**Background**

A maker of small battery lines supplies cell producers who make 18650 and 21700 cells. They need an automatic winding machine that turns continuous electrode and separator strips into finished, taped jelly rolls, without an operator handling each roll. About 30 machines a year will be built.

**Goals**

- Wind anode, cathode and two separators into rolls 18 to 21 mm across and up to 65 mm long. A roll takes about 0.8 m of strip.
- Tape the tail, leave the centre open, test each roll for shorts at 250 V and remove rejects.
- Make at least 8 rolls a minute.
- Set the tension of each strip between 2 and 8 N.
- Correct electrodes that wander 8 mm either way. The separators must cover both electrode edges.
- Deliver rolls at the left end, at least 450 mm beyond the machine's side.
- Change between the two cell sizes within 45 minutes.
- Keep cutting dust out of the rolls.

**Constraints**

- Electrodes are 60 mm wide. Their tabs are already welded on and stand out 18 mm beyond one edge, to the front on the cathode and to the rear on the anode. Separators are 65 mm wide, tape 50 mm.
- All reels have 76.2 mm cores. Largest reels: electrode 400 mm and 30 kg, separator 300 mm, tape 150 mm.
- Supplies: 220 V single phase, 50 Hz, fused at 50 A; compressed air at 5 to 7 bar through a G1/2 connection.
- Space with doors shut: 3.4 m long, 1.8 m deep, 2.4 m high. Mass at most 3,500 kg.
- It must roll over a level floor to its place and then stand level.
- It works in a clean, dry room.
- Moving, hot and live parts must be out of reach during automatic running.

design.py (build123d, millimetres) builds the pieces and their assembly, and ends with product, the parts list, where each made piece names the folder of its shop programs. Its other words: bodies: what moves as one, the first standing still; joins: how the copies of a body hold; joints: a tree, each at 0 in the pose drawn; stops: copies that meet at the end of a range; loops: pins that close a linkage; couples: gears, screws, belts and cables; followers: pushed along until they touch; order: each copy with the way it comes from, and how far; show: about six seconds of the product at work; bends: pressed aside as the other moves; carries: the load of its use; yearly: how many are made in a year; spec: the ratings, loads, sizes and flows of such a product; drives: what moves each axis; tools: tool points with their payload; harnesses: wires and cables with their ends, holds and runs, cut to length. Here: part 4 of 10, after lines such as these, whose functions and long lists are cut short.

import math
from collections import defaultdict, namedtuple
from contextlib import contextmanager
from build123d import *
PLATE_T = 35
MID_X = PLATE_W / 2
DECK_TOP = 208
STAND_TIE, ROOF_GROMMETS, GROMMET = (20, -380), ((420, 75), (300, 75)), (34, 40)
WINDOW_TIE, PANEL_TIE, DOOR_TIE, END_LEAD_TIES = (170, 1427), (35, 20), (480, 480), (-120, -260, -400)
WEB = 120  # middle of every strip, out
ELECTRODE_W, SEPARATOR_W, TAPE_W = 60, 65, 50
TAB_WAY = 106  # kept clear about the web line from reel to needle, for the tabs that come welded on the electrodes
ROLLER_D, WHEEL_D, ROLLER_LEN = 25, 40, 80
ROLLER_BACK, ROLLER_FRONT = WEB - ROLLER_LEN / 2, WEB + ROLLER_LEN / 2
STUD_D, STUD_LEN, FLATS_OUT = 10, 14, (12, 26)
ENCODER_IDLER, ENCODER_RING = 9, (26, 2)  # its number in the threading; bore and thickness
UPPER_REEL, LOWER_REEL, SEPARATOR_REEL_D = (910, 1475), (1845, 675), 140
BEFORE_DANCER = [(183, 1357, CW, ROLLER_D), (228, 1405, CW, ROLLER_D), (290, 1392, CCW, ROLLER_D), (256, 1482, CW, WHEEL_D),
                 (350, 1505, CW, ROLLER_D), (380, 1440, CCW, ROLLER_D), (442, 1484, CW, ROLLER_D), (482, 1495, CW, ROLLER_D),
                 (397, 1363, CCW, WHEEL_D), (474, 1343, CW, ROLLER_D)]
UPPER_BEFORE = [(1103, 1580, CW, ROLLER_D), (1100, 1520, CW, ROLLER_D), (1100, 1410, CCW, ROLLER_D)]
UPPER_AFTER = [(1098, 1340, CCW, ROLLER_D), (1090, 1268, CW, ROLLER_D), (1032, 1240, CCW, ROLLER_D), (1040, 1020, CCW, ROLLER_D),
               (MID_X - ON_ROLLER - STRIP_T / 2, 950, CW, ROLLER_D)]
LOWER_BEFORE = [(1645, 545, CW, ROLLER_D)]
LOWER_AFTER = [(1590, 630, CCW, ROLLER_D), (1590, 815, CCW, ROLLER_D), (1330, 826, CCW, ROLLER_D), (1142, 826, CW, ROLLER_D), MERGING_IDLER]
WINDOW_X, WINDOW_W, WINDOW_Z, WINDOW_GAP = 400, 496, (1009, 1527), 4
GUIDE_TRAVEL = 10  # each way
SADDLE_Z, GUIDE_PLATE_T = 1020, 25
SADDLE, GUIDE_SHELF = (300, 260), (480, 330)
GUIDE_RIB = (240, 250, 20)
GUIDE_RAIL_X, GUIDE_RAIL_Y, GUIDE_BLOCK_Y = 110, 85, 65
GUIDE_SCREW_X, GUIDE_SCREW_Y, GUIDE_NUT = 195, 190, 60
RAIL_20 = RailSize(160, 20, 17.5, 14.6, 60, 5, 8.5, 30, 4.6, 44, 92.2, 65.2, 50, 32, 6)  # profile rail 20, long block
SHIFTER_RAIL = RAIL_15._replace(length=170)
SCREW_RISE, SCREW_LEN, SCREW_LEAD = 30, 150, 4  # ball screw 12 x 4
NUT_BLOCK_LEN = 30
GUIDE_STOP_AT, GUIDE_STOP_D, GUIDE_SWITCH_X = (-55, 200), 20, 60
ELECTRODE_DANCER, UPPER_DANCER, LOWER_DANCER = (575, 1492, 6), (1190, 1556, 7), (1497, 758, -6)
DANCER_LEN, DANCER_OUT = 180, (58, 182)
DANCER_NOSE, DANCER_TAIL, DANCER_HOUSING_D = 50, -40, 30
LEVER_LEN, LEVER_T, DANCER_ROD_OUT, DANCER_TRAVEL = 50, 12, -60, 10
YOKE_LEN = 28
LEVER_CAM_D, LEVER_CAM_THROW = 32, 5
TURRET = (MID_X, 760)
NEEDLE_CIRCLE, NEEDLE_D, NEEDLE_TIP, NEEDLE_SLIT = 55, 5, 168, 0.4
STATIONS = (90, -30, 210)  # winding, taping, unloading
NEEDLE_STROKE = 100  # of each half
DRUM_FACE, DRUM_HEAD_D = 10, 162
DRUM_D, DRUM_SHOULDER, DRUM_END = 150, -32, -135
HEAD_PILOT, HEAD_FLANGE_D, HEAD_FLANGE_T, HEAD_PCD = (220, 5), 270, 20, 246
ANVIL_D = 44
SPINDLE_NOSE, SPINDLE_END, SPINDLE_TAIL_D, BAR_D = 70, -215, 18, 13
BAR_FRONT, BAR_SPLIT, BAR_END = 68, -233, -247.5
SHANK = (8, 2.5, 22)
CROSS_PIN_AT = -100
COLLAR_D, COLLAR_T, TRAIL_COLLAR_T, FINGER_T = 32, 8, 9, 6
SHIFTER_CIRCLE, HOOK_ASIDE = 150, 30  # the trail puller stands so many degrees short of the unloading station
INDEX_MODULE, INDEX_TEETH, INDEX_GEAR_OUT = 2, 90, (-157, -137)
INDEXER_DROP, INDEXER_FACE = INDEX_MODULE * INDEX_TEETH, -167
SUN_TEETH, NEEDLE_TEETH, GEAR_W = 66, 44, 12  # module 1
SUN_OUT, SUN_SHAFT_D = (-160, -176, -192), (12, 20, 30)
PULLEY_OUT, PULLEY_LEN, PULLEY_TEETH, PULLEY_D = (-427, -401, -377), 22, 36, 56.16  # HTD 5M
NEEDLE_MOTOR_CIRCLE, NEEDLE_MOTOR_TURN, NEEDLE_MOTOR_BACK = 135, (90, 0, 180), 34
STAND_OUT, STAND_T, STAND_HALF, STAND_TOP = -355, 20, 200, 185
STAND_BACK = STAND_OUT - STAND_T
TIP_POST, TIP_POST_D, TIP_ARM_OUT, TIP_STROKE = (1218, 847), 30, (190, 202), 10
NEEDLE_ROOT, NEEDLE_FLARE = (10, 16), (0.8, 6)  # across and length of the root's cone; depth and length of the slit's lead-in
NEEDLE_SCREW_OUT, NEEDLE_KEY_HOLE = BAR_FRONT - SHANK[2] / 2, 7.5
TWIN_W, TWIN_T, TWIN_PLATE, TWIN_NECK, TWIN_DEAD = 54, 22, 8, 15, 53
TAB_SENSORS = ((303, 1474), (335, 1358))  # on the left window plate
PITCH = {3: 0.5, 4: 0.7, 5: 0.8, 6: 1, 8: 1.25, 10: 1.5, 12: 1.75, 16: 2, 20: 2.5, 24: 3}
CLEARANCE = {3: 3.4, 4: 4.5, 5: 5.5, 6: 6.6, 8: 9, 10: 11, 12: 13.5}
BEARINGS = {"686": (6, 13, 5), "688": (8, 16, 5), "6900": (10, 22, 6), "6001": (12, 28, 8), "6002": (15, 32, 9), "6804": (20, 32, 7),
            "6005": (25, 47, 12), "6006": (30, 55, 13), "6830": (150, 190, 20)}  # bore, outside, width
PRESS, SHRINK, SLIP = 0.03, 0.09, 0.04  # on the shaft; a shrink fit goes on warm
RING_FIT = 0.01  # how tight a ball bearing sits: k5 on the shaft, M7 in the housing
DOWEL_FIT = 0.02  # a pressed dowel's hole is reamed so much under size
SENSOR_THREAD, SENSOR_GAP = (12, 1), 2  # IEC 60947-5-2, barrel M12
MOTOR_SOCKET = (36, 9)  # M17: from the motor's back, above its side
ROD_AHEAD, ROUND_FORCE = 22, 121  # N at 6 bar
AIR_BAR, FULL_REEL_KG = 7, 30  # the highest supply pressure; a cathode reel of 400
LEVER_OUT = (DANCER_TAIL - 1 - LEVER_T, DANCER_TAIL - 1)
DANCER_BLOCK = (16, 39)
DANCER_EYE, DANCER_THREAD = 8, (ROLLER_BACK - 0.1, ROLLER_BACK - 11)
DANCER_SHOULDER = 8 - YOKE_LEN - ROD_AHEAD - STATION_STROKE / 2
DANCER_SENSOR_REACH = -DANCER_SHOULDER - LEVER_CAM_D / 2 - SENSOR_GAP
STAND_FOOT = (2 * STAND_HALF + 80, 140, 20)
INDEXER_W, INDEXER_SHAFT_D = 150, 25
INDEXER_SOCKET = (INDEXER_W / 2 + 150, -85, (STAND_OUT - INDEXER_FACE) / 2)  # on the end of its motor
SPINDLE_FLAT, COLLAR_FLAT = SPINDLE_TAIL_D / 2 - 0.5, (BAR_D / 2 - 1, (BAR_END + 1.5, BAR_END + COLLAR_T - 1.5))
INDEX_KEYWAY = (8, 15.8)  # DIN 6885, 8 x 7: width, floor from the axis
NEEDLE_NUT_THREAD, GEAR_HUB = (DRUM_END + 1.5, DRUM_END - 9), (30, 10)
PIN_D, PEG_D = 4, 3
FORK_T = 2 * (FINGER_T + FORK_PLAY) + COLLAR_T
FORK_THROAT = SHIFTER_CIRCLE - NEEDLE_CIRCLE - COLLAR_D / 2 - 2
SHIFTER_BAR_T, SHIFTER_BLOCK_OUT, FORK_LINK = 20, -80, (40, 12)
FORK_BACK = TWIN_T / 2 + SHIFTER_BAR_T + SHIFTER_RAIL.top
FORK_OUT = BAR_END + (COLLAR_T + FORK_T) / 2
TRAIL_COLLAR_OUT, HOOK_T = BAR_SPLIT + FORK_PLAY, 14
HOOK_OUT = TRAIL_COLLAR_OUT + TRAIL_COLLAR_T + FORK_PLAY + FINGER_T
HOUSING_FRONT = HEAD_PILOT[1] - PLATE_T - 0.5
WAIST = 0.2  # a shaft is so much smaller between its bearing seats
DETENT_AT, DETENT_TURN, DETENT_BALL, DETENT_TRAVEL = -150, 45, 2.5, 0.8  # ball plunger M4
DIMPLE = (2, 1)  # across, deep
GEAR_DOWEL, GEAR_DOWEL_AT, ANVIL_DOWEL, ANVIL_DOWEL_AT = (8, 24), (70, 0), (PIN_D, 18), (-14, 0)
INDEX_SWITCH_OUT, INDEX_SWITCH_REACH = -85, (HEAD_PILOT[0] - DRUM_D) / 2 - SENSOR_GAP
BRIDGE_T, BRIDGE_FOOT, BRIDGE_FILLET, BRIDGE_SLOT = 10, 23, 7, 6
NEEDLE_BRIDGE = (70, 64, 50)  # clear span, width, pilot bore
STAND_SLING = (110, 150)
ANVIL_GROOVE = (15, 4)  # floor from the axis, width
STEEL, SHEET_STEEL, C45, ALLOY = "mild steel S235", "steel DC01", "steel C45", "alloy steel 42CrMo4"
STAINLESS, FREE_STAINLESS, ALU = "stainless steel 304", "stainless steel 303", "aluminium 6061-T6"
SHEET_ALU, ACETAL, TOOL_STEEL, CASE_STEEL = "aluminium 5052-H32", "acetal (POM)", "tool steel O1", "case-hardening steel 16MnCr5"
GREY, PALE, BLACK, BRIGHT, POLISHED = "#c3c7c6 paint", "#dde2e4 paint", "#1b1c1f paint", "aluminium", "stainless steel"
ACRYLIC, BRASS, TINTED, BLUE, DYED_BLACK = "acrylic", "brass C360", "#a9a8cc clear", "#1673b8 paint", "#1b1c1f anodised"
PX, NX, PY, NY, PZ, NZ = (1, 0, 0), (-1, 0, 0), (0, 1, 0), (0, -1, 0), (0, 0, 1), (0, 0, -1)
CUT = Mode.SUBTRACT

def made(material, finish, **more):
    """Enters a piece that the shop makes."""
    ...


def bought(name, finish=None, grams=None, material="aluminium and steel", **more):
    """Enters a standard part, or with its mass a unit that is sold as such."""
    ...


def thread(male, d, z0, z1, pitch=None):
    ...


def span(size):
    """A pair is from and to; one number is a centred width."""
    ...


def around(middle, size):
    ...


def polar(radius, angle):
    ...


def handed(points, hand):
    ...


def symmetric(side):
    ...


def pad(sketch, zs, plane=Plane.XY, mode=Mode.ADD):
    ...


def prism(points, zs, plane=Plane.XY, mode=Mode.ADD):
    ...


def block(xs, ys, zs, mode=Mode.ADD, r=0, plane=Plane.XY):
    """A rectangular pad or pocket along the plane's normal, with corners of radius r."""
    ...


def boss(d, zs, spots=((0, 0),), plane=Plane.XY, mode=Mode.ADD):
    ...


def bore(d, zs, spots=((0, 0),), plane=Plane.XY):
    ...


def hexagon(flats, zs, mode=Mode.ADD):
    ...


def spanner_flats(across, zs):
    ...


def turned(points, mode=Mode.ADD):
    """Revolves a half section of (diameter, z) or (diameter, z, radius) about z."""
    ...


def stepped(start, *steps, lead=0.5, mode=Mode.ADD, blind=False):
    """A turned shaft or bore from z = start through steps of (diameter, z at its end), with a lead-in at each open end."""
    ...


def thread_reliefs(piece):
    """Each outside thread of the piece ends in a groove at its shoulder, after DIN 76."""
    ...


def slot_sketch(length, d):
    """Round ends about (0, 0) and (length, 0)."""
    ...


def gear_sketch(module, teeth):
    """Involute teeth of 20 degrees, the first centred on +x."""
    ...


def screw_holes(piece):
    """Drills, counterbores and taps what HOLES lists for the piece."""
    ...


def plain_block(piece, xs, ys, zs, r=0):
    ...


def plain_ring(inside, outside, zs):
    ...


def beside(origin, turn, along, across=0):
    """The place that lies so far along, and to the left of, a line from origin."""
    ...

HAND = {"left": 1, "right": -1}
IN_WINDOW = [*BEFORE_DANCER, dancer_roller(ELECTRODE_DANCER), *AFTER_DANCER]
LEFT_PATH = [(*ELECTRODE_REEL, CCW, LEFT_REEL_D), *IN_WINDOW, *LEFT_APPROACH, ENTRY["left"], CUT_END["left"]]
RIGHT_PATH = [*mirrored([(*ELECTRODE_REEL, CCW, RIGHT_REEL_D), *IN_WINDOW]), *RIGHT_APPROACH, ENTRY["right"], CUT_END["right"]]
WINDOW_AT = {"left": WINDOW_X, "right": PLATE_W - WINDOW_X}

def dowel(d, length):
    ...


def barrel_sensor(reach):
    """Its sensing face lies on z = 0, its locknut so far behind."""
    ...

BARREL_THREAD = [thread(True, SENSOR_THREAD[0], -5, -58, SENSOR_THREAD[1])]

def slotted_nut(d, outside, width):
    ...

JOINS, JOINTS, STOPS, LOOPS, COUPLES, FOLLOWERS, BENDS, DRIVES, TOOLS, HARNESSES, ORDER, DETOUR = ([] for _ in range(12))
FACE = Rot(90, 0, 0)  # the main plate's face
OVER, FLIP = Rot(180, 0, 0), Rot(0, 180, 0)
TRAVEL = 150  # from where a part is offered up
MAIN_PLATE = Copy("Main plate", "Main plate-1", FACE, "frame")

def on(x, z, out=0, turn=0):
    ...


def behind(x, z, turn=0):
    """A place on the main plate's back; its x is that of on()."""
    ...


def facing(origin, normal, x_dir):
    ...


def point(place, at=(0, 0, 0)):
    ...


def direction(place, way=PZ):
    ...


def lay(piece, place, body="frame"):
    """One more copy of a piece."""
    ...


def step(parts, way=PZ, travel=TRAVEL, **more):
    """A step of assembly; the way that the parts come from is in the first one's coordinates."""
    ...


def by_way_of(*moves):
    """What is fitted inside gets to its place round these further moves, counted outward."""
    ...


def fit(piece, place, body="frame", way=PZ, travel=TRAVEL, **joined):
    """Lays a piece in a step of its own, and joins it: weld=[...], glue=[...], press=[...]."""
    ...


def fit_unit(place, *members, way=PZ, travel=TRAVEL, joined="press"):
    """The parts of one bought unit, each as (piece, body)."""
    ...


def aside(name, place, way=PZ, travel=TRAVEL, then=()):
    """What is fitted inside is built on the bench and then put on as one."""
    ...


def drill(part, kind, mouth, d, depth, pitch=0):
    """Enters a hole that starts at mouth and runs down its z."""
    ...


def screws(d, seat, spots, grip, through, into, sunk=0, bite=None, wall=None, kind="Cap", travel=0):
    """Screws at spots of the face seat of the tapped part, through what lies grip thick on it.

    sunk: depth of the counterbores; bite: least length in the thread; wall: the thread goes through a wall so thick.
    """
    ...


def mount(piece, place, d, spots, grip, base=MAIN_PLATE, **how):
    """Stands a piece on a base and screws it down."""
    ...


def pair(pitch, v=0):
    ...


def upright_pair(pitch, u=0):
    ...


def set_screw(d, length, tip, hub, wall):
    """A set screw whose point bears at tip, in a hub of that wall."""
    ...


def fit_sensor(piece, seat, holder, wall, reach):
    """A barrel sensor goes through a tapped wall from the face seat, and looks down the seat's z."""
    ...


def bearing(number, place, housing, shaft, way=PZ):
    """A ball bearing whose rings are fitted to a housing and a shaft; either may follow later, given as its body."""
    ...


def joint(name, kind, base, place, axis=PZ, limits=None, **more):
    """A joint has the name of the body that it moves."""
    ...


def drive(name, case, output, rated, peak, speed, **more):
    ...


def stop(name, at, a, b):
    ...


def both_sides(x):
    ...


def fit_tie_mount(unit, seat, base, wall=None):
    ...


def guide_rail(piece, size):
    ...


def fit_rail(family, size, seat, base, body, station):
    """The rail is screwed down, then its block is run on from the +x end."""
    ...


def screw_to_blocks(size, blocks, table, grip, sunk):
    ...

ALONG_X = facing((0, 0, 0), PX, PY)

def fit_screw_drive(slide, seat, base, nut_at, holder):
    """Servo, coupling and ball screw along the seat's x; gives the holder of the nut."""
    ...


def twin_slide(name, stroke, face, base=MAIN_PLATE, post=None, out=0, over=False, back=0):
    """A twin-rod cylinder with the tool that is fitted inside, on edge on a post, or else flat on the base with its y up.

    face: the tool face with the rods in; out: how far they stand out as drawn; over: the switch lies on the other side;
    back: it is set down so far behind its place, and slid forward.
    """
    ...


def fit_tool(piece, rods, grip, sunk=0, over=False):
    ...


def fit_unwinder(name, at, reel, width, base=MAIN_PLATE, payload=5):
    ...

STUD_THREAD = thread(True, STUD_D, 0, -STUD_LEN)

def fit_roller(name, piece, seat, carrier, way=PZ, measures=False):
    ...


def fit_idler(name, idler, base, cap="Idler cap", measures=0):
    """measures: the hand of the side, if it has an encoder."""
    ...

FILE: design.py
@made(ALU, DYED_BLACK, threads=[{**thread(False, 6, 0, 0), "from": [DANCER_LEN, 0, DANCER_THREAD[1]], "to": [DANCER_LEN, 0, DANCER_THREAD[0]]}])
def make_dancer_frame():
    """The tabs pass between its cheeks, and round the roller's eyes, which are smaller than the roller."""
    gap, land, end = TAB_WAY / 2, ROLLER_LEN / 2 + 0.1, DANCER_LEN + DANCER_EYE
    cheek = [(152, gap, 6), (DANCER_LEN - DANCER_EYE, gap, 4), (DANCER_LEN - DANCER_EYE, land + 1), (DANCER_LEN - 5, land), (DANCER_LEN + 5, land), (end, land + 1)]
    with BuildPart() as frame:
        block((-16, end), DANCER_OUT, 16, r=4, plane=Plane.XZ)
        for xs in ((16, 72), (84, 140)):
            block(xs, around(WEB, 2 * gap), 16, CUT, 6, Plane.XZ)
        prism([(x, WEB + z, *r) for x, z, *r in cheek + handed(cheek[::-1], -1)], 16, Plane.XZ, CUT)
        bore(10, DANCER_OUT)
        bore(6, DANCER_THREAD, [(DANCER_LEN, 0)])
        for zs in ((DANCER_OUT[0], DANCER_THREAD[1]), (WEB, DANCER_OUT[1])):
            bore(8, zs, [(DANCER_LEN, 0)])
        screw_holes("Dancer frame")
    return frame.part


@made(FREE_STAINLESS, POLISHED, threads=[thread(True, 6, *DANCER_THREAD)])
def make_dancer_axle():
    with BuildPart() as axle:
        stepped(DANCER_THREAD[1], (6, DANCER_THREAD[0]), (8 - SLIP, DANCER_OUT[1] + 0.2), (14, DANCER_OUT[1] + 5))
        spanner_flats(12, (DANCER_OUT[1], DANCER_OUT[1] + 5))
        thread_reliefs("Dancer axle")
    return axle.part


@made(C45, "blackened steel")
def make_dancer_lever():
    """Its hub is a cam, whose rise tells the sensor the dancer's angle."""
    with BuildPart() as lever:
        with BuildSketch(Plane.XY.offset(LEVER_OUT[0])):
            with Locations((LEVER_CAM_THROW, 0)):
                Circle(LEVER_CAM_D / 2)
            with Locations((LEVER_LEN, 0)):
                Circle(8)
            flank = math.degrees(math.acos((LEVER_CAM_D / 2 - 8) / (LEVER_LEN - LEVER_CAM_THROW)))
            side = [beside((LEVER_LEN, 0), flank, 8), beside((LEVER_CAM_THROW, 0), flank, LEVER_CAM_D / 2)]
            Polygon(*side, *handed(side[::-1], -1), align=None)
        extrude(amount=LEVER_T)
        boss(13.5, (LEVER_OUT[1], DANCER_TAIL))
        bore(10, (LEVER_OUT[0], DANCER_TAIL))
        bore(6 - DOWEL_FIT, LEVER_OUT, [(LEVER_LEN, 0)])
        screw_holes("Dancer lever")
    return lever.part


@bought("ISO2338 6x24")
def make_lever_pin():
    return dowel(6, 24)


@made(BRASS, "brass")
def make_dancer_yoke():
    with BuildPart() as yoke:
        block((8 - YOKE_LEN, 8), 20, 12, r=3)
        pad(Pos(0, -2) * Rot(0, 0, 90) * slot_sketch(4, 6.1), 12, mode=CUT)
        screw_holes("Dancer yoke")
    return yoke.part


@made(ALU, BRIGHT)
def make_dancer_cylinder_block():
    return plain_block("Dancer cylinder block", DANCER_BLOCK[0], (-22, LEVER_LEN + 18), (0, DANCER_BLOCK[1]))


@bought("analogue inductive sensor M12 with locknut, 0.5 to 4 mm, 0 to 10 V, 24 V 0.5 W", "nickel", 36, "brass", threads=BARREL_THREAD)
def make_dancer_sensor():
    return barrel_sensor(DANCER_SENSOR_REACH)


def fit_dancer(name, dancer, cylinder_side, base=MAIN_PLATE):
    """The cylinder, at the regulator's pressure, swings the roller into the strip's loop and so sets the tension."""
    x, z, lean = dancer
    seat, piston = on(x, z, 0, lean - 90), f"{name} piston"
    drill(base, "plain", seat, DANCER_HOUSING_D, PLATE_T)
    with aside(f"{name} pivot", seat):
        housing = fit("Dancer housing", seat, base.body)
        rings = [bearing("6900", seat * Pos(0, 0, out), housing, name, way)[1] for out, way in ((DANCER_NOSE - 6, PZ), (DANCER_TAIL, NZ))]
        fit("Dancer shaft", seat, name, press=rings)
    screws(5, seat, upright_pair(46), 8, housing, base)
    with aside(f"{name} lever", seat, NZ):
        lever = fit("Dancer lever", seat, name)
        fit("Lever pin", seat * Pos(LEVER_LEN, 0, LEVER_OUT[1] - 25), name, NZ, press=[lever])
    set_screw(5, 8, seat * facing((-4.5, 0, sum(LEVER_OUT) / 2), NX, PY), lever, 6.5)
    with aside(f"{name} frame", seat):
        frame = fit("Dancer frame", seat, name)
        fit_roller(f"{name} roller", "Idler roller", seat * Pos(DANCER_LEN, 0), name, PX)
        fit("Dancer axle", seat * Pos(DANCER_LEN, 0), name)
    set_screw(5, 8, seat * facing((-4.5, 0, WEB), NX, PY), frame, 11.5)
    line = seat * facing((LEVER_LEN, 0, DANCER_ROD_OUT), NZ, (0, -cylinder_side, 0))
    shoulder, rod_end = (line * Pos(along, 0) * ALONG_X for along in (DANCER_SHOULDER, 8 - YOKE_LEN))
    foot = line * Pos(DANCER_SHOULDER + DANCER_BLOCK[0] / 2, 0, PLATE_T + DANCER_ROD_OUT) * Rot(0, 0, 90 - 90 * cylinder_side)
    with aside(piston, foot):
        holder = fit("Dancer cylinder block", foot, base.body)
        drill(holder, "tapped through", shoulder * OVER, 16, DANCER_BLOCK[0], 1.5)
        barrel, rod = lay("Dancer cylinder", shoulder, base.body), lay("Dancer cylinder rod", rod_end, piston)
        step([barrel, rod], NZ)
        drill(fit("Dancer yoke", line, piston, PX), "tapped through", rod_end * OVER, 6, YOKE_LEN - 8, PITCH[6])
        fit_sensor("Dancer sensor", shoulder * Pos(cylinder_side * LEVER_LEN, DANCER_ROD_OUT - sum(LEVER_OUT) / 2) * OVER, holder,
                   DANCER_BLOCK[0], DANCER_SENSOR_REACH)
    screws(5, foot, upright_pair((-16, LEVER_LEN - 16)), DANCER_BLOCK[1], holder, base)
    joint(name, "hinge", base.body, seat)
    joint(piston, "slide", base.body, line, PX, span(2 * DANCER_TRAVEL))
    LOOPS.append({"between": [piston, name], "type": "slot", "at": point(line), "axis": direction(line), "along": direction(line, PY)})
    drive(piston, barrel, rod, ROUND_FORCE, ROUND_FORCE, 300)


def window_plate(piece):
    return plain_block(piece, WINDOW_W - 2 * WINDOW_GAP, (WINDOW_Z[0] + WINDOW_GAP, WINDOW_Z[1] - WINDOW_GAP), (-PLATE_T, 0), r=10)


@made(STEEL, "chrome")
def make_left_window_plate():
    return window_plate("Left window plate")


@made(STEEL, "chrome")
def make_right_window_plate():
    return window_plate("Right window plate")


@made(STEEL, GREY)
def make_guide_shelf():
    return plain_block("Guide shelf", GUIDE_SHELF[0], (0, GUIDE_SHELF[1]), (-GUIDE_PLATE_T, 0))


@made(STEEL, GREY)
def make_shelf_cleat():
    return plain_block("Shelf cleat", 100, (0, 50), (0, GUIDE_RIB[2]))


@made(STEEL, GREY)
def make_guide_saddle():
    x, y = GUIDE_STOP_AT
    with BuildPart() as saddle:
        block(SADDLE[0], (0, SADDLE[1]), (0, GUIDE_PLATE_T))
        pad(Pos(x, y - GUIDE_TRAVEL) * Rot(0, 0, 90) * slot_sketch(2 * GUIDE_TRAVEL, GUIDE_STOP_D + 2), (0, GUIDE_PLATE_T), mode=CUT)
        screw_holes("Guide saddle")
    return saddle.part

@bought("stop pin 20 x 50 with urethane sleeve and stud M10", "#c9a23a plastic", 70, "steel", threads=[STUD_THREAD])
def make_guide_stop():
    with BuildPart() as pin:
        stepped(-STUD_LEN, (STUD_D, 0), (16, 26), (GUIDE_STOP_D, 50), lead=1)
        hexagon(17, (0, 8))
    return pin.part


GUIDE_SWITCH_REACH = GUIDE_PLATE_T + RAIL_20.top - SENSOR_GAP


@bought("inductive sensor M12 with locknut, long barrel, 4 mm, PNP 24 V 0.3 W", "nickel", 36, "brass", threads=BARREL_THREAD)
def make_guide_home_switch():
    return barrel_sensor(GUIDE_SWITCH_REACH)


@made(STEEL, GREY)
def make_guide_rib():
    height, reach, t = GUIDE_RIB
    with BuildPart() as rib:
        prism([(0, 0), (reach, 0), (reach, 25), (t, height - 50, 10), (t, height), (0, height)], t, Plane.YZ)
        screw_holes("Guide rib")
    return rib.part


def fit_edge_guide(side):
    """The window plate carries an electrode's reel, idlers and dancer, and slides across the strip to keep its edge in line."""
    name, top = f"{side} guide", Pos(WINDOW_AT[side], PLATE_T, SADDLE_Z - RAIL_20.top)
    bolt_rise, lug = GUIDE_PLATE_T + GUIDE_RIB[0] - 20, GUIDE_RIB[2]
    with aside(f"{name} shelf", top, PY):
        shelf = fit("Guide shelf", top)
        rib = fit("Guide rib", top * Pos(0, 0, -GUIDE_PLATE_T) * FLIP, weld=[shelf])
        cleats = [fit("Shelf cleat", top * Pos(x, 0, -GUIDE_PLATE_T) * FACE * OVER, way=PY, weld=[shelf]) for x in span(GUIDE_SHELF[0] - 120)]
    screws(10, top * FACE * OVER, [(0, bolt_rise)], lug, rib, MAIN_PLATE)
    for cleat in cleats:
        screws(12, cleat.place, [(0, 25)], lug, cleat, MAIN_PLATE, bite=20)
    blocks = [fit_rail("Guide", RAIL_20, top * Pos(x, GUIDE_RAIL_Y) * Rot(0, 0, 90), shelf, name, GUIDE_BLOCK_Y - GUIDE_RAIL_Y)
              for x in span(2 * GUIDE_RAIL_X)]
    drill(shelf, "tapped", fit("Guide stop", top * Pos(*GUIDE_STOP_AT)).place, STUD_D, STUD_LEN + 3, PITCH[STUD_D])
    fit_sensor("Guide home switch", top * Pos(GUIDE_SWITCH_X, SADDLE[1], -GUIDE_PLATE_T) * OVER, shelf, GUIDE_PLATE_T, GUIDE_SWITCH_REACH)
    seat = top * Pos(0, 0, RAIL_20.top)
    with aside(f"{name} saddle", seat):
        saddle = fit("Guide saddle", seat, name)
        rib = fit("Guide rib", seat * Pos(0, 0, GUIDE_PLATE_T), name, weld=[saddle])
    screw_to_blocks(RAIL_20, blocks, saddle, GUIDE_PLATE_T, 5.5)
    holder = fit_screw_drive(name, top * Pos(GUIDE_SCREW_X, GUIDE_SCREW_Y) * Rot(0, 0, -90), shelf, GUIDE_NUT, "Guide nut block")
    reach = GUIDE_SCREW_X - SADDLE[0] / 2
    screws(5, holder.place * facing((0, -reach, SCREW_RISE + 18), PY, PX), pair(16), reach + 22, holder, saddle, sunk=31)
    window = fit(f"{side.capitalize()} window plate", on(WINDOW_AT[side], 0), name)
    screws(10, seat * FACE, pair(SADDLE[0] - 40, GUIDE_PLATE_T / 2), PLATE_T, window, saddle, sunk=11)
    screws(10, seat * FACE * OVER, [(0, -bolt_rise)], lug, rib, window, bite=20)
    fit_tie_mount(name, behind(WINDOW_AT[side] - HAND[side] * WINDOW_TIE[0], WINDOW_TIE[1], 90 - 90 * HAND[side]), window)
    joint(name, "slide", "frame", seat, NY, span(2 * GUIDE_TRAVEL))
    return window


@made(ALU, BRIGHT)
def make_guide_nut_block():
    with BuildPart() as holder:
        block(NUT_BLOCK_LEN, (SADDLE[0] / 2 - GUIDE_SCREW_X, 22), (10, RAIL_20.top + GUIDE_PLATE_T))
        bore(24, NUT_BLOCK_LEN, [(0, SCREW_RISE)], Plane.YZ)
        screw_holes("Guide nut block")
    return holder.part


@bought("tab and splice sensor in its column, 24 V 1 W", "#e3e6e8 plastic", 260, "ABS")
def make_tab_sensor():
    with BuildPart() as sensor:
        block(36, 68, (0, 5), r=4)
        block(24, 24, (5, ROLLER_BACK), r=3)
        block(36, 42, (ROLLER_BACK, ROLLER_FRONT + 8), r=4)
        bore(8, (ROLLER_FRONT + 4, ROLLER_FRONT + 8), upright_pair(20))  # trimmers
        screw_holes("Tab sensor")
    return sensor.part


def fit_unwinding():
    x, z, lean = ELECTRODE_DANCER
    for (side, hand), path, reel, dancer_x in zip(HAND.items(), (LEFT_PATH, RIGHT_PATH), ("Cathode reel", "Anode reel"), both_sides(x)):
        window = fit_edge_guide(side)
        fit_unwinder(f"{side} reel", path[0][:2], reel, ELECTRODE_W, window, FULL_REEL_KG)
        fit_dancer(f"{side} dancer", (dancer_x, z, hand * lean), -hand, window)
        for u, v in TAB_SENSORS:
            mount("Tab sensor", on(MID_X + hand * (u - MID_X), v), 4, upright_pair(56), 5, window)
        for k, idler in enumerate(path[1:-1]):
            if k != len(BEFORE_DANCER):
                fit_idler(f"{side} idler {k + 1}", idler, window if k < len(IN_WINDOW) else MAIN_PLATE, measures=hand * (k + 1 == ENCODER_IDLER))
    for side, at, dancer, hand, idlers in (("upper", UPPER_REEL, UPPER_DANCER, -1, UPPER_BEFORE + UPPER_AFTER),
                                           ("lower", LOWER_REEL, LOWER_DANCER, 1, LOWER_BEFORE + LOWER_AFTER)):
        fit_unwinder(f"{side} reel", at, "Separator reel", SEPARATOR_W)
        fit_dancer(f"{side} dancer", dancer, hand)
        for k, idler in enumerate(idlers):
            fit_idler(f"{side} idler {k + 1}", idler, MAIN_PLATE, "Separator idler cap")


# ---------------------------------------------------------------- Winding head: turret, needles and their drives

STATION_SPOTS = [polar(NEEDLE_CIRCLE, angle) for angle in STATIONS]


def seats(number, tight, rear, front):
    """The steps of a shaft through a pair of bearings."""
    d, _, width = BEARINGS[number]
    return (d + tight, rear + width), (d - WAIST, front - width), (d + tight, front)


DRUM_SEATS, SPINDLE_SEATS = seats("6830", PRESS, DRUM_END, DRUM_SHOULDER), seats("6804", RING_FIT, DRUM_END, DRUM_FACE)


def radial(turn, out, r):
    """A place on a round piece's skin, its z pointing outward."""
    return Rot(0, 0, turn) * Pos(r, 0, out) * ALONG_X


@made(C45, GREY)
def make_head_housing():
    (_, seat, width), pilot = BEARINGS["6830"], HEAD_PILOT[0]
    with BuildPart() as housing:
        stepped(DRUM_END, (pilot, -PLATE_T - HEAD_FLANGE_T), (HEAD_FLANGE_D, -PLATE_T), (pilot - SLIP, HOUSING_FRONT), lead=1)
        stepped(DRUM_END, (seat - PRESS, DRUM_END + width), (seat - 10, DRUM_SHOULDER - width), (seat - PRESS, HOUSING_FRONT), lead=1, mode=CUT)
        screw_holes("Head housing")
    return housing.part


@made(C45, "nickel")
def make_turret_drum():
    (_, seat, width), (_, pilot, depth) = BEARINGS["6804"], BEARINGS["6001"]
    with BuildPart() as drum:
        stepped(DRUM_END, *DRUM_SEATS, (DRUM_HEAD_D, DRUM_FACE), lead=1)
        bore(seat - 4, (DRUM_END, DRUM_FACE), STATION_SPOTS)
        for zs in ((DRUM_END, DRUM_END + width), (DRUM_FACE - width, DRUM_FACE)):
            bore(seat - RING_FIT, zs, STATION_SPOTS)
        stepped(DRUM_END, (pilot - RING_FIT, DRUM_END + depth), (pilot - 4, DRUM_END + depth + 3), mode=CUT, blind=True)
        bore(14, (-4, 0), plane=Plane(radial(STATIONS[1], INDEX_SWITCH_OUT, DRUM_D / 2)))  # the index switch's mark
        screw_holes("Turret drum")
    return drum.part


@bought("inductive index sensor M12 with locknut, 4 mm, PNP 24 V 0.3 W", "nickel", 36, "brass", threads=BARREL_THREAD)
def make_index_switch():
    return barrel_sensor(INDEX_SWITCH_REACH)


@bought("ISO2338 8x24")
def make_gear_dowel():
    return dowel(*GEAR_DOWEL)


@made(ALU, DYED_BLACK)
def make_cutter_anvil():
    floor, width = ANVIL_GROOVE
    groove = Pos(0, ROLLER_BACK + width / 2) * Rot(0, 0, 90) * slot_sketch(ROLLER_LEN, width)
    with BuildPart() as anvil:
        stepped(DRUM_FACE, (ANVIL_D, ROLLER_FRONT), lead=1)
        for angle in (0, 120, 240):
            pad(groove, (floor, ANVIL_D), Plane.YZ.rotated((0, 0, angle)), CUT)
        screw_holes("Cutter anvil")
    return anvil.part


@made(ALLOY, "blackened steel")
def make_turret_gear():
    with BuildPart() as gear:
        pad(gear_sketch(INDEX_MODULE, INDEX_TEETH), INDEX_GEAR_OUT)
        boss(DRUM_HEAD_D, (INDEX_GEAR_OUT[1], DRUM_END))
        bore(38, (INDEX_GEAR_OUT[0], DRUM_END), STATION_SPOTS)
        bore(24, (INDEX_GEAR_OUT[0], DRUM_END))
        screw_holes("Turret gear")
    return gear.part


@made(ALLOY, "blackened steel")
def make_indexer_gear():
    with BuildPart() as gear:
        pad(gear_sketch(INDEX_MODULE, INDEX_TEETH), INDEX_GEAR_OUT)
        stepped(INDEX_GEAR_OUT[0], (INDEXER_SHAFT_D, INDEX_GEAR_OUT[1]), mode=CUT)
        block((0, INDEX_KEYWAY[1]), INDEX_KEYWAY[0], INDEX_GEAR_OUT, CUT)
    return gear.part


INDEXER = "roller cam drive 20:1 with servo motor 80, 230 V 750 W"


@bought(INDEXER, "#4c5a66 paint", 18500, "cast iron and steel")
def make_indexer():
    back = STAND_OUT - INDEXER_FACE
    with BuildPart() as case:
        block(INDEXER_W, (-130, INDEXER_W / 2), (back, 0), r=10)
        block(*(around(v, 80) for v in INDEXER_SOCKET[1:]), (0, INDEXER_SOCKET[0] - MOTOR_SOCKET[1]), r=10, plane=Plane.YZ)
        boss(17, (0, INDEXER_SOCKET[0]), [INDEXER_SOCKET[1:]], Plane.YZ)
        bore(25.1, (-30.1, 0))
        screw_holes("Indexer")
    return case.part


@bought(INDEXER, "steel", 240, "steel")
def make_indexer_shaft():
    with BuildPart() as shaft:
        stepped(-30, (INDEXER_SHAFT_D + PRESS, 30))
        block((0, 15.5), 8, (10, 28))
    return shaft.part


@made(STEEL, GREY)
def make_head_stand():
    _, seat, width = BEARINGS["6006"]
    low = DECK_TOP + STAND_FOOT[2] - TURRET[1]
    with BuildPart() as stand:
        prism([(-STAND_HALF, low), (STAND_HALF, low), (STAND_HALF, STAND_TOP, 20), (-STAND_HALF, STAND_TOP, 20)], (STAND_BACK, STAND_OUT))
        bore(seat - 6, (STAND_BACK, STAND_OUT))
        bore(seat - RING_FIT, (STAND_BACK, STAND_BACK + width))
        bore(24, (STAND_BACK, STAND_OUT), pair(2 * STAND_SLING[0], STAND_SLING[1]))  # for the sling's shackles
        bore(10, (STAND_BACK, STAND_OUT), pair(*STAND_TIE))  # for a cable tie
        screw_holes("Head stand")
    return stand.part


@made(STEEL, GREY)
def make_stand_foot():
    return plain_block("Stand foot", *STAND_FOOT[:2], (0, STAND_FOOT[2]))


@made(C45, "blackened steel", threads=[STUD_THREAD])
def make_tie_bar():
    return pillar("Tie bar", 30, -STAND_OUT - PLATE_T)


@made(ALLOY, "steel", threads=[thread(True, 20, *NEEDLE_NUT_THREAD, 1)])
def make_needle_spindle():
    root, tip = NEEDLE_NUT_THREAD
    with BuildPart() as spindle:
        stepped(SPINDLE_END, (SPINDLE_TAIL_D - SLIP, tip), (20, root), *SPINDLE_SEATS, (23.5, SPINDLE_NOSE))
        thread_reliefs("Needle spindle")
        bore(BAR_D, (SPINDLE_END, SPINDLE_NOSE))
        bore(PIN_D - DOWEL_FIT, 20, [(0, CROSS_PIN_AT)], Plane.XZ)
        bore(NEEDLE_KEY_HOLE, 30, [(0, NEEDLE_SCREW_OUT)], Plane.XZ)  # the needles' screws come out here
        block((SPINDLE_FLAT, 10), 10, (SPINDLE_END, SUN_OUT[0]), CUT)  # flat for the gear's set screw
        screw_holes("Needle spindle")
    return spindle.part


PLUNGER, PLUNGER_NOSE = "ball plunger M4 x 9, ball 2.5, 8 to 14 N", BAR_D / 2 + 0.05
BALL_SEAT = (BAR_D - SLIP + math.sqrt(DETENT_BALL ** 2 - DIMPLE[0] ** 2)) / 2 - PLUNGER_NOSE


@bought(PLUNGER, "blackened steel", 0.5, "steel", threads=[thread(True, 4, 0, 9)])
def make_detent_plunger():
    with BuildPart() as plunger:
        stepped(0, (4, 9), lead=0.3)
        bore(DETENT_BALL + 0.05, (0, BALL_SEAT + DETENT_BALL / 2 + DETENT_TRAVEL))
        block(4, 0.6, (8, 9), CUT)
    return plunger.part


@bought(PLUNGER, "steel", 0.06, "bearing steel")
def make_detent_ball():
    with BuildPart() as ball:
        with Locations((0, 0, BALL_SEAT)):
            Sphere(DETENT_BALL / 2)
    return ball.part


@bought("locknut KMK4, M20 x 1, with locking insert and screw", "blackened steel", 28, "steel", threads=[thread(False, 20, 0, 9, 1)])
def make_needle_locknut():
    return slotted_nut(20, 32, 9)


@made(C45, "steel")
def make_needle_spacer():
    d, _, width = BEARINGS["6804"]
    return plain_ring(d + 0.5, 23.5, (DRUM_END + width, DRUM_FACE - width))


def half_bar(piece, end):
    """A half-round bar on +y, with a seat for its half of the needle and a slot for the spindle's cross pin."""
    stepped(end, (BAR_D - SLIP, BAR_FRONT))
    block(BAR_D, (-BAR_D, SLIP / 2), (BAR_SPLIT, BAR_FRONT), CUT)
    block(SHANK[0] + SLIP, (BAR_FRONT - SHANK[2] - 2, BAR_FRONT + 4), (-SHANK[1] - NEEDLE_SLIT / 2, 0), CUT, 2, Plane.XZ)
    pad(Pos(0, CROSS_PIN_AT) * Rot(0, 0, 90) * slot_sketch(NEEDLE_STROKE, PIN_D + SLIP), BAR_D, Plane.XZ, CUT)
    for back in (0, NEEDLE_STROKE):  # a detent holds the bar out or in between the stations
        bore(DIMPLE[0], (-DIMPLE[1], 0), plane=Plane(radial(DETENT_TURN, DETENT_AT + back, BAR_D / 2)))
    screw_holes(piece)


@made(ALLOY, "steel")
def make_lead_bar():
    """Is drawn right out of the roll first, which slackens the core. On the way forward its shoulder takes the trail bar along."""
    with BuildPart() as bar:
        half_bar("Lead bar", BAR_END)
        block((COLLAR_FLAT[0], BAR_D), BAR_D, COLLAR_FLAT[1], CUT)
    return bar.part


@made(ALLOY, "steel")
def make_trail_bar():
    """Supports the roll's core until the other half is out, and is then drawn by a cylinder of its own."""
    with BuildPart() as bar:
        half_bar("Trail bar", BAR_SPLIT + 0.05)
    return bar.part


@made(TOOL_STEEL, "polished steel")
def make_needle_half():
    flat, (root, cone), (flare, lead) = NEEDLE_SLIT / 2, NEEDLE_ROOT, NEEDLE_FLARE
    with BuildPart() as needle:
        turned([(0, BAR_FRONT), (root, BAR_FRONT), (NEEDLE_D, BAR_FRONT + cone), (NEEDLE_D, NEEDLE_TIP - 2), (NEEDLE_D - 1.5, NEEDLE_TIP), (0, NEEDLE_TIP)])
        prism([(flat, BAR_FRONT), (flat + SHANK[1], BAR_FRONT), (flat + SHANK[1], NEEDLE_TIP), (flat + flare, NEEDLE_TIP), (flat, NEEDLE_TIP - lead)],
              SHANK[0], Plane.YZ, Mode.INTERSECT)
        block(SHANK[0], (flat, flat + SHANK[1]), (BAR_FRONT - SHANK[2], BAR_FRONT))
        screw_holes("Needle half")
    return needle.part


@bought("ISO2338 4x18")
def make_head_pin():
    return dowel(PIN_D, 18)


def bar_collar(piece, t):
    with BuildPart() as collar:
        stepped(0, (COLLAR_D, t), lead=1)
        stepped(0, (BAR_D, t), mode=CUT)
        screw_holes(piece)
    return collar.part


@made(C45, "blackened steel")
def make_shift_collar():
    return bar_collar("Shift collar", COLLAR_T)


@made(C45, "blackened steel")
def make_trail_collar():
    return bar_collar("Trail collar", TRAIL_COLLAR_T)


@made(ALLOY, "steel")
def make_needle_gear():
    hub_end = -GEAR_W - GEAR_HUB[1]
    with BuildPart() as gear:
        pad(gear_sketch(1, NEEDLE_TEETH), (-GEAR_W, 0))
        turned([(0, hub_end), (GEAR_HUB[0], hub_end), (GEAR_HUB[0], -GEAR_W, 1), (GEAR_HUB[0] + 4, -GEAR_W), (GEAR_HUB[0] + 4, 0), (0, 0)])
        stepped(hub_end, (SPINDLE_TAIL_D, 0), mode=CUT)
        screw_holes("Needle gear")
    return gear.part


SUNS = ("Inner", "Middle", "Outer")


def sun_gear(k):
    with BuildPart() as gear:
        pad(gear_sketch(1, SUN_TEETH), (-GEAR_W, 0))
        stepped(-GEAR_W, (SUN_SHAFT_D[k], 0), mode=CUT)
    return gear.part


def sun_ends(k):
    """Each shaft runs on past its gear and its pulley to within 0.2 of the next one's."""
    return (SUN_OUT[k - 1] - GEAR_W - 0.2, PULLEY_OUT[k - 1] + 0.2) if k else (DRUM_END + 8, PULLEY_OUT[0] - PULLEY_LEN)


def sun_steps(k):
    """The inner two are the raceways of the next shaft's needle bearings; the outer one sits in the stand's ball bearing."""
    d = SUN_SHAFT_D[k]
    tail = [(d - SLIP, STAND_BACK), (d + RING_FIT, STAND_BACK + BEARINGS["6006"][2])] if k == 2 else []
    return *tail, (d - SLIP, SUN_OUT[k] - GEAR_W), (d + PRESS, SUN_OUT[k]), (d - SLIP if k else d + RING_FIT, sun_ends(k)[0])


def sun_flat(k):
    """For the pulley's set screw: how far from the axis, and where."""
    return SUN_SHAFT_D[k] / 2 - 0.6, around(PULLEY_OUT[k] - PULLEY_LEN / 2, 8)


def sun_seats(k):
    """The bores for the drawn cups of the needle bearings: across, from, to."""
    front, rear = sun_ends(k)
    return [(SUN_SHAFT_D[k] - 4 - PRESS, z, z + 10) for z in (rear, front - 10)] if k else []


def sun_shaft(k):
    d, (front, rear), (flat, zs) = SUN_SHAFT_D[k], sun_ends(k), sun_flat(k)
    with BuildPart() as shaft:
        stepped(rear, *sun_steps(k), lead=0.3)
        if k:
            (seat, _, rear_floor), (_, front_floor, _) = sun_seats(k)
            stepped(rear, (seat, rear_floor), (SUN_SHAFT_D[k - 1] + 2, front_floor), (seat, front), lead=0.3, mode=CUT)
        block((flat, d), d, zs, CUT)
    return shaft.part


def pulley_sketch(d, teeth, groove):  # ISO 13050, HTD
    with BuildSketch(mode=Mode.PRIVATE) as sketch:
        Circle(d / 2)
        with PolarLocations(d / 2, teeth, 180 / teeth):
            SlotCenterToCenter(0.4 * groove, groove, mode=CUT)
    return sketch.sketch


def timing_pulley(piece, d, keyed=False):
    with BuildPart() as pulley:
        pad(pulley_sketch(PULLEY_D, PULLEY_TEETH, 3.1), (-PULLEY_LEN, 0))
        screw_holes(piece)
        for zs in ((-PULLEY_LEN, 2 - PULLEY_LEN), (-2, 0)):
            boss(PULLEY_D + 5, zs)
        bore(d, (-PULLEY_LEN, 0))
        if keyed:
            block((0, d / 2 + 2.3), 5, (-PULLEY_LEN, 0), CUT)
    return pulley.part


@made(ALLOY, "steel")
def make_inner_sun_gear():
    return sun_gear(0)


@made(ALLOY, "steel")
def make_middle_sun_gear():
    return sun_gear(1)


@made(ALLOY, "steel")
def make_outer_sun_gear():
    return sun_gear(2)


@made(CASE_STEEL, "steel")
def make_inner_sun_shaft():
    return sun_shaft(0)


@made(CASE_STEEL, "steel")
def make_middle_sun_shaft():
    return sun_shaft(1)


@made(CASE_STEEL, "steel")
def make_outer_sun_shaft():
    return sun_shaft(2)


@bought("timing pulley HTD 5M, 36 teeth, bore 12", BRIGHT, 135, "aluminium")
def make_inner_sun_pulley():
    return timing_pulley("Inner sun pulley", SUN_SHAFT_D[0])


@bought("timing pulley HTD 5M, 36 teeth, bore 20", BRIGHT, 122, "aluminium")
def make_middle_sun_pulley():
    return timing_pulley("Middle sun pulley", SUN_SHAFT_D[1])


@bought("timing pulley HTD 5M, 36 teeth, bore 30", BRIGHT, 100, "aluminium")
def make_outer_sun_pulley():
    return timing_pulley("Outer sun pulley", SUN_SHAFT_D[2])


@bought("timing pulley HTD 5M, 36 teeth, bore 14 with keyway", BRIGHT, 130, "aluminium")
def make_motor_pulley():
    return timing_pulley("Motor pulley", 14 - PRESS, keyed=True)


@bought("needle roller bearing HK1210", "steel", 5, "bearing steel")
def make_middle_sun_bearing():
    return plain_ring(12, 16, (0, 10))


@bought("needle roller bearing HK2010", "steel", 12, "bearing steel")
def make_outer_sun_bearing():
    return plain_ring(20, 26, (0, 10))


@bought("needle thrust bearing AXK2035 with two washers AS2035, 20 x 35 x 4", "steel", 16, "bearing steel")
def make_sun_thrust_bearing():
    """One between the gears and one between the pulleys locate the middle sun shaft on the inner one."""
    return plain_ring(SUN_SHAFT_D[1], 35, (0, 4))


def belt_loop(centres, pulley_d, t, zs):  # its back only
    pad(slot_sketch(centres, pulley_d + 2 * t), zs)
    pad(slot_sketch(centres, pulley_d), zs, mode=CUT)


@bought("timing belt HTD 450-5M-15", "black rubber", 20, "neoprene rubber")
def make_needle_belt():
    with BuildPart() as belt:
        belt_loop(NEEDLE_MOTOR_CIRCLE, PULLEY_D, 1.7, around(-PULLEY_LEN / 2, 15))
    return belt.part


def bridge_height(k):
    return STAND_BACK - PULLEY_OUT[k] + NEEDLE_MOTOR_BACK


def motor_bridge(piece, size, height):
    """Carries a motor; the slots in its feet set a belt's tension or a roller's place."""
    clear, width, pilot = size
    inner, outer, t, r = clear / 2, clear / 2 + BRIDGE_T, BRIDGE_T, BRIDGE_FILLET
    side = [(inner, height - t, r), (inner, 0), (outer + BRIDGE_FOOT, 0), (outer + BRIDGE_FOOT, t), (outer, t, r), (outer, height)]
    with BuildPart() as bridge:
        prism(symmetric(side), width, Plane.YZ)
        bore(pilot, (height - t, height))
        for _, y in bridge_screws(size):
            pad(Pos(-BRIDGE_SLOT / 2, y) * slot_sketch(BRIDGE_SLOT, CLEARANCE[6]), (0, t), mode=CUT)
        screw_holes(piece)
    return bridge.part


def bridge_screws(size):
    return upright_pair(size[0] + 2 * BRIDGE_FOOT)


@made(ALU, BRIGHT)
def make_inner_motor_bridge():
    return motor_bridge("Inner motor bridge", NEEDLE_BRIDGE, bridge_height(0))


@made(ALU, BRIGHT)
def make_middle_motor_bridge():
    return motor_bridge("Middle motor bridge", NEEDLE_BRIDGE, bridge_height(1))


@made(ALU, BRIGHT)
def make_outer_motor_bridge():
    return motor_bridge("Outer motor bridge", NEEDLE_BRIDGE, bridge_height(2))


@made(ALU, BRIGHT)
def make_shifter_bar():
    return plain_block("Shifter bar", (0, SHIFTER_BAR_T), 60, (SPINDLE_END, -PLATE_T))


@bought("miniature rail guide 15", "steel", 180, "bearing steel")
def make_shifter_rail():
    return guide_rail("Shifter rail", SHIFTER_RAIL)


@made(ALU, BRIGHT)
def make_fork_link():
    """Leads the fork's moment into the rail, so the cylinder only pushes."""
    return plain_block("Fork link", (-SHIFTER_RAIL.steel / 2, SHIFTER_BLOCK_OUT - FORK_OUT + FORK_T), FORK_LINK[0], (0, FORK_LINK[1]), r=4)


# Where each stands round the turret, its tool, and that tool's place and thickness
SHIFTERS = {"needle pusher": (STATIONS[0], "Shift fork", FORK_OUT, FORK_T), "trail puller": (STATIONS[2] - HOOK_ASIDE, "Trail hook", HOOK_OUT, HOOK_T),
            "needle puller": (STATIONS[2], "Shift fork", FORK_OUT, FORK_T)}


@made("phosphor bronze", "bronze")
def make_shift_fork():
    """The turret carries each needle's collar sideways into its mouth."""
    tip = SHIFTER_CIRCLE - NEEDLE_CIRCLE - BAR_D / 2 - 1.5
    with BuildPart() as fork:
        prism([(-FORK_BACK, -26), (12, -26), (tip, -10, 3), (tip, 10, 3), (12, 26), (-FORK_BACK, 26)], (0, FORK_T), Plane.YZ)
        block((FINGER_T, FORK_T - FINGER_T), (FORK_THROAT, tip), 60, CUT)
        screw_holes("Shift fork")
    return fork.part


def hook_spot(radius, across=0):
    """A place on the trail hook: so far from the turret's axis toward the unloading station, and so far beside."""
    return beside((SHIFTER_CIRCLE, 0), 180 - HOOK_ASIDE, radius, across)


@made("phosphor bronze", "bronze")
def make_trail_hook():
    """Reaches across to the unloading station, where its finger lies before the trail collar."""
    tip, throat = NEEDLE_CIRCLE + BAR_D / 2 + 1.5, SHIFTER_CIRCLE - FORK_THROAT
    finger = [(*hook_spot(radius, across), 3) for radius, across in ((tip, 10), (tip, -10), (throat + 5, -10))]
    with BuildPart() as hook:
        prism([(-FORK_BACK, -26), (12, -26), *finger, (0, 26, 10), (-FORK_BACK, 26)], (0, HOOK_T), Plane.YZ)
        prism([hook_spot(throat, -40), hook_spot(throat, 40), hook_spot(0)], (FINGER_T, HOOK_T), Plane.YZ, CUT)
        screw_holes("Trail hook")
    return hook.part


Needle = namedtuple("Needle", "name gear halves")


def fit_needle(k, drum):
    name, axis = f"needle {k + 1}", drum.place * Rot(0, 0, STATIONS[k]) * Pos(NEEDLE_CIRCLE, 0)
    lead, trail, bars, halves = f"{name} lead", f"{name} trail", [], []
    _, ring = bearing("6804", axis * Pos(0, 0, DRUM_FACE - 7), drum, name)
    with aside(f"{name} spindle", axis, travel=2 * TRAVEL):
        spindle = fit("Needle spindle", axis, name, press=[ring])
        with aside(f"{name} bars", axis, travel=2 * TRAVEL + 20):
            for piece, body, place in (("Trail bar", trail, axis * Rot(0, 0, 180)), ("Lead bar", lead, axis)):
                with aside(body, place, PY):
                    bars.append(fit(piece, place, body))
                    halves.append(fit("Needle half", place, body, NY))
                    seat = place * facing((0, NEEDLE_SLIT / 2 + SHANK[1], NEEDLE_SCREW_OUT), PY, PX)
                    drill(bars[-1], "countersink", seat * Pos(0, 0, 4), 2.24 * 3 + 2.6, 1.3)
                    screws(3, seat, [(0, 0)], 2.7, bars[-1], halves[-1], bite=2, wall=SHANK[1], kind="Countersunk")
        pin = fit("Head pin", axis * facing((0, -9, CROSS_PIN_AT), PY, PX), name, press=[spindle])
    fit("Needle spacer", axis, name, NZ, 2 * TRAVEL)
    bearing("6804", axis * Pos(0, 0, DRUM_END), drum, spindle, NZ)
    fit("Needle locknut", axis * Pos(0, 0, DRUM_END) * OVER, name)
    joint(name, "hinge", "turret", axis)
    for bar in bars:
        drill(spindle, "tapped through", bar.place * radial(DETENT_TURN, DETENT_AT, SPINDLE_TAIL_D / 2), 4, 3, PITCH[4])
        with by_way_of((0, TRAVEL, 0)):
            _, ball = fit_unit(bar.place * radial(DETENT_TURN, DETENT_AT, PLUNGER_NOSE), ("Detent plunger", name), ("Detent ball", f"{bar.body} detent"), travel=10)
        joint(ball.body, "slide", name, ball.place, PZ, (0, DETENT_TRAVEL))
        FOLLOWERS.append({"joint": ball.body, "between": [ball.name, bar.name], "toward": -1})
    free = {"tip support": TIP_STROKE, "turret": 60}  # between stations; at a station the bar goes with the fork there
    joint(lead, "slide", name, axis, NZ, (0, NEEDLE_STROKE), after=free)
    joint(trail, "slide", lead, axis, PZ, (0, NEEDLE_STROKE), after={**free, lead: NEEDLE_STROKE})
    for body, at, *meeting in ((lead, 0, bars[1], pin), (lead, NEEDLE_STROKE, bars[1], pin), (trail, 0, *bars), (trail, NEEDLE_STROKE, bars[0], pin)):
        stop(body, at, *meeting)
    return name, axis, halves, bars[0]


def fit_needle_tail(k, name, axis, halves, trail):
    gear = fit("Needle gear", axis * Pos(0, 0, SUN_OUT[k]), name, NZ)
    set_screw(5, 8, gear.place * Pos(SPINDLE_FLAT, 0, -GEAR_W - GEAR_HUB[1] / 2) * ALONG_X, gear, GEAR_HUB[0] / 2 - SPINDLE_FLAT)
    collar = fit("Trail collar", trail.place * Pos(0, 0, TRAIL_COLLAR_OUT), trail.body, NZ)
    with by_way_of((0, TRAVEL, 0)):
        screws(3, collar.place * radial(90, TRAIL_COLLAR_T / 2, BAR_D / 2), [(0, 0)], (COLLAR_D - BAR_D) / 2, collar, trail, sunk=3.2, bite=5, wall=BAR_D / 2)
    drill(collar, "plain", collar.place * radial(90, TRAIL_COLLAR_T / 2, BAR_D / 2), CLEARANCE[3], 1)
    collar = fit("Shift collar", axis * Pos(0, 0, BAR_END), f"{name} lead", NZ)
    set_screw(4, 8, collar.place * Pos(COLLAR_FLAT[0], 0, COLLAR_T / 2) * ALONG_X, collar, COLLAR_D / 2 - COLLAR_FLAT[0])
    return Needle(name, gear, halves)


def fit_shifter(name, turn, tool, out, t):
    seat = on(*TURRET, 0, turn) * Pos(SHIFTER_CIRCLE + TWIN_T / 2, 0)
    with aside(f"{name} unit", seat, PX, 60, [(0, 2 * TRAVEL, 0)]):
        bar = fit("Shifter bar", seat)
        bed = seat * facing((SHIFTER_BAR_T, 0, SHIFTER_BLOCK_OUT - NEEDLE_STROKE / 2), PX, NZ)
        runner = fit_rail("Shifter", SHIFTER_RAIL, bed, bar, name, -NEEDLE_STROKE / 2)
        with twin_slide(name, NEEDLE_STROKE, seat * facing((-TWIN_T / 2, 0, out), PY, NZ), bar) as rods:
            fork = fit_tool(tool, rods, t, t - 9)
        link = fit("Fork link", runner.place * Pos(0, 0, SHIFTER_RAIL.top), name)
        screw_to_blocks(SHIFTER_RAIL, [runner], link, FORK_LINK[1], 3.5)
        screws(6, link.place, upright_pair(24, SHIFTER_BLOCK_OUT - out + t / 2), FORK_LINK[1], link, fork)
    screws(6, seat * Pos(0, 0, -PLATE_T), upright_pair(40, 10), PLATE_T, MAIN_PLATE, bar, sunk=7, bite=14)
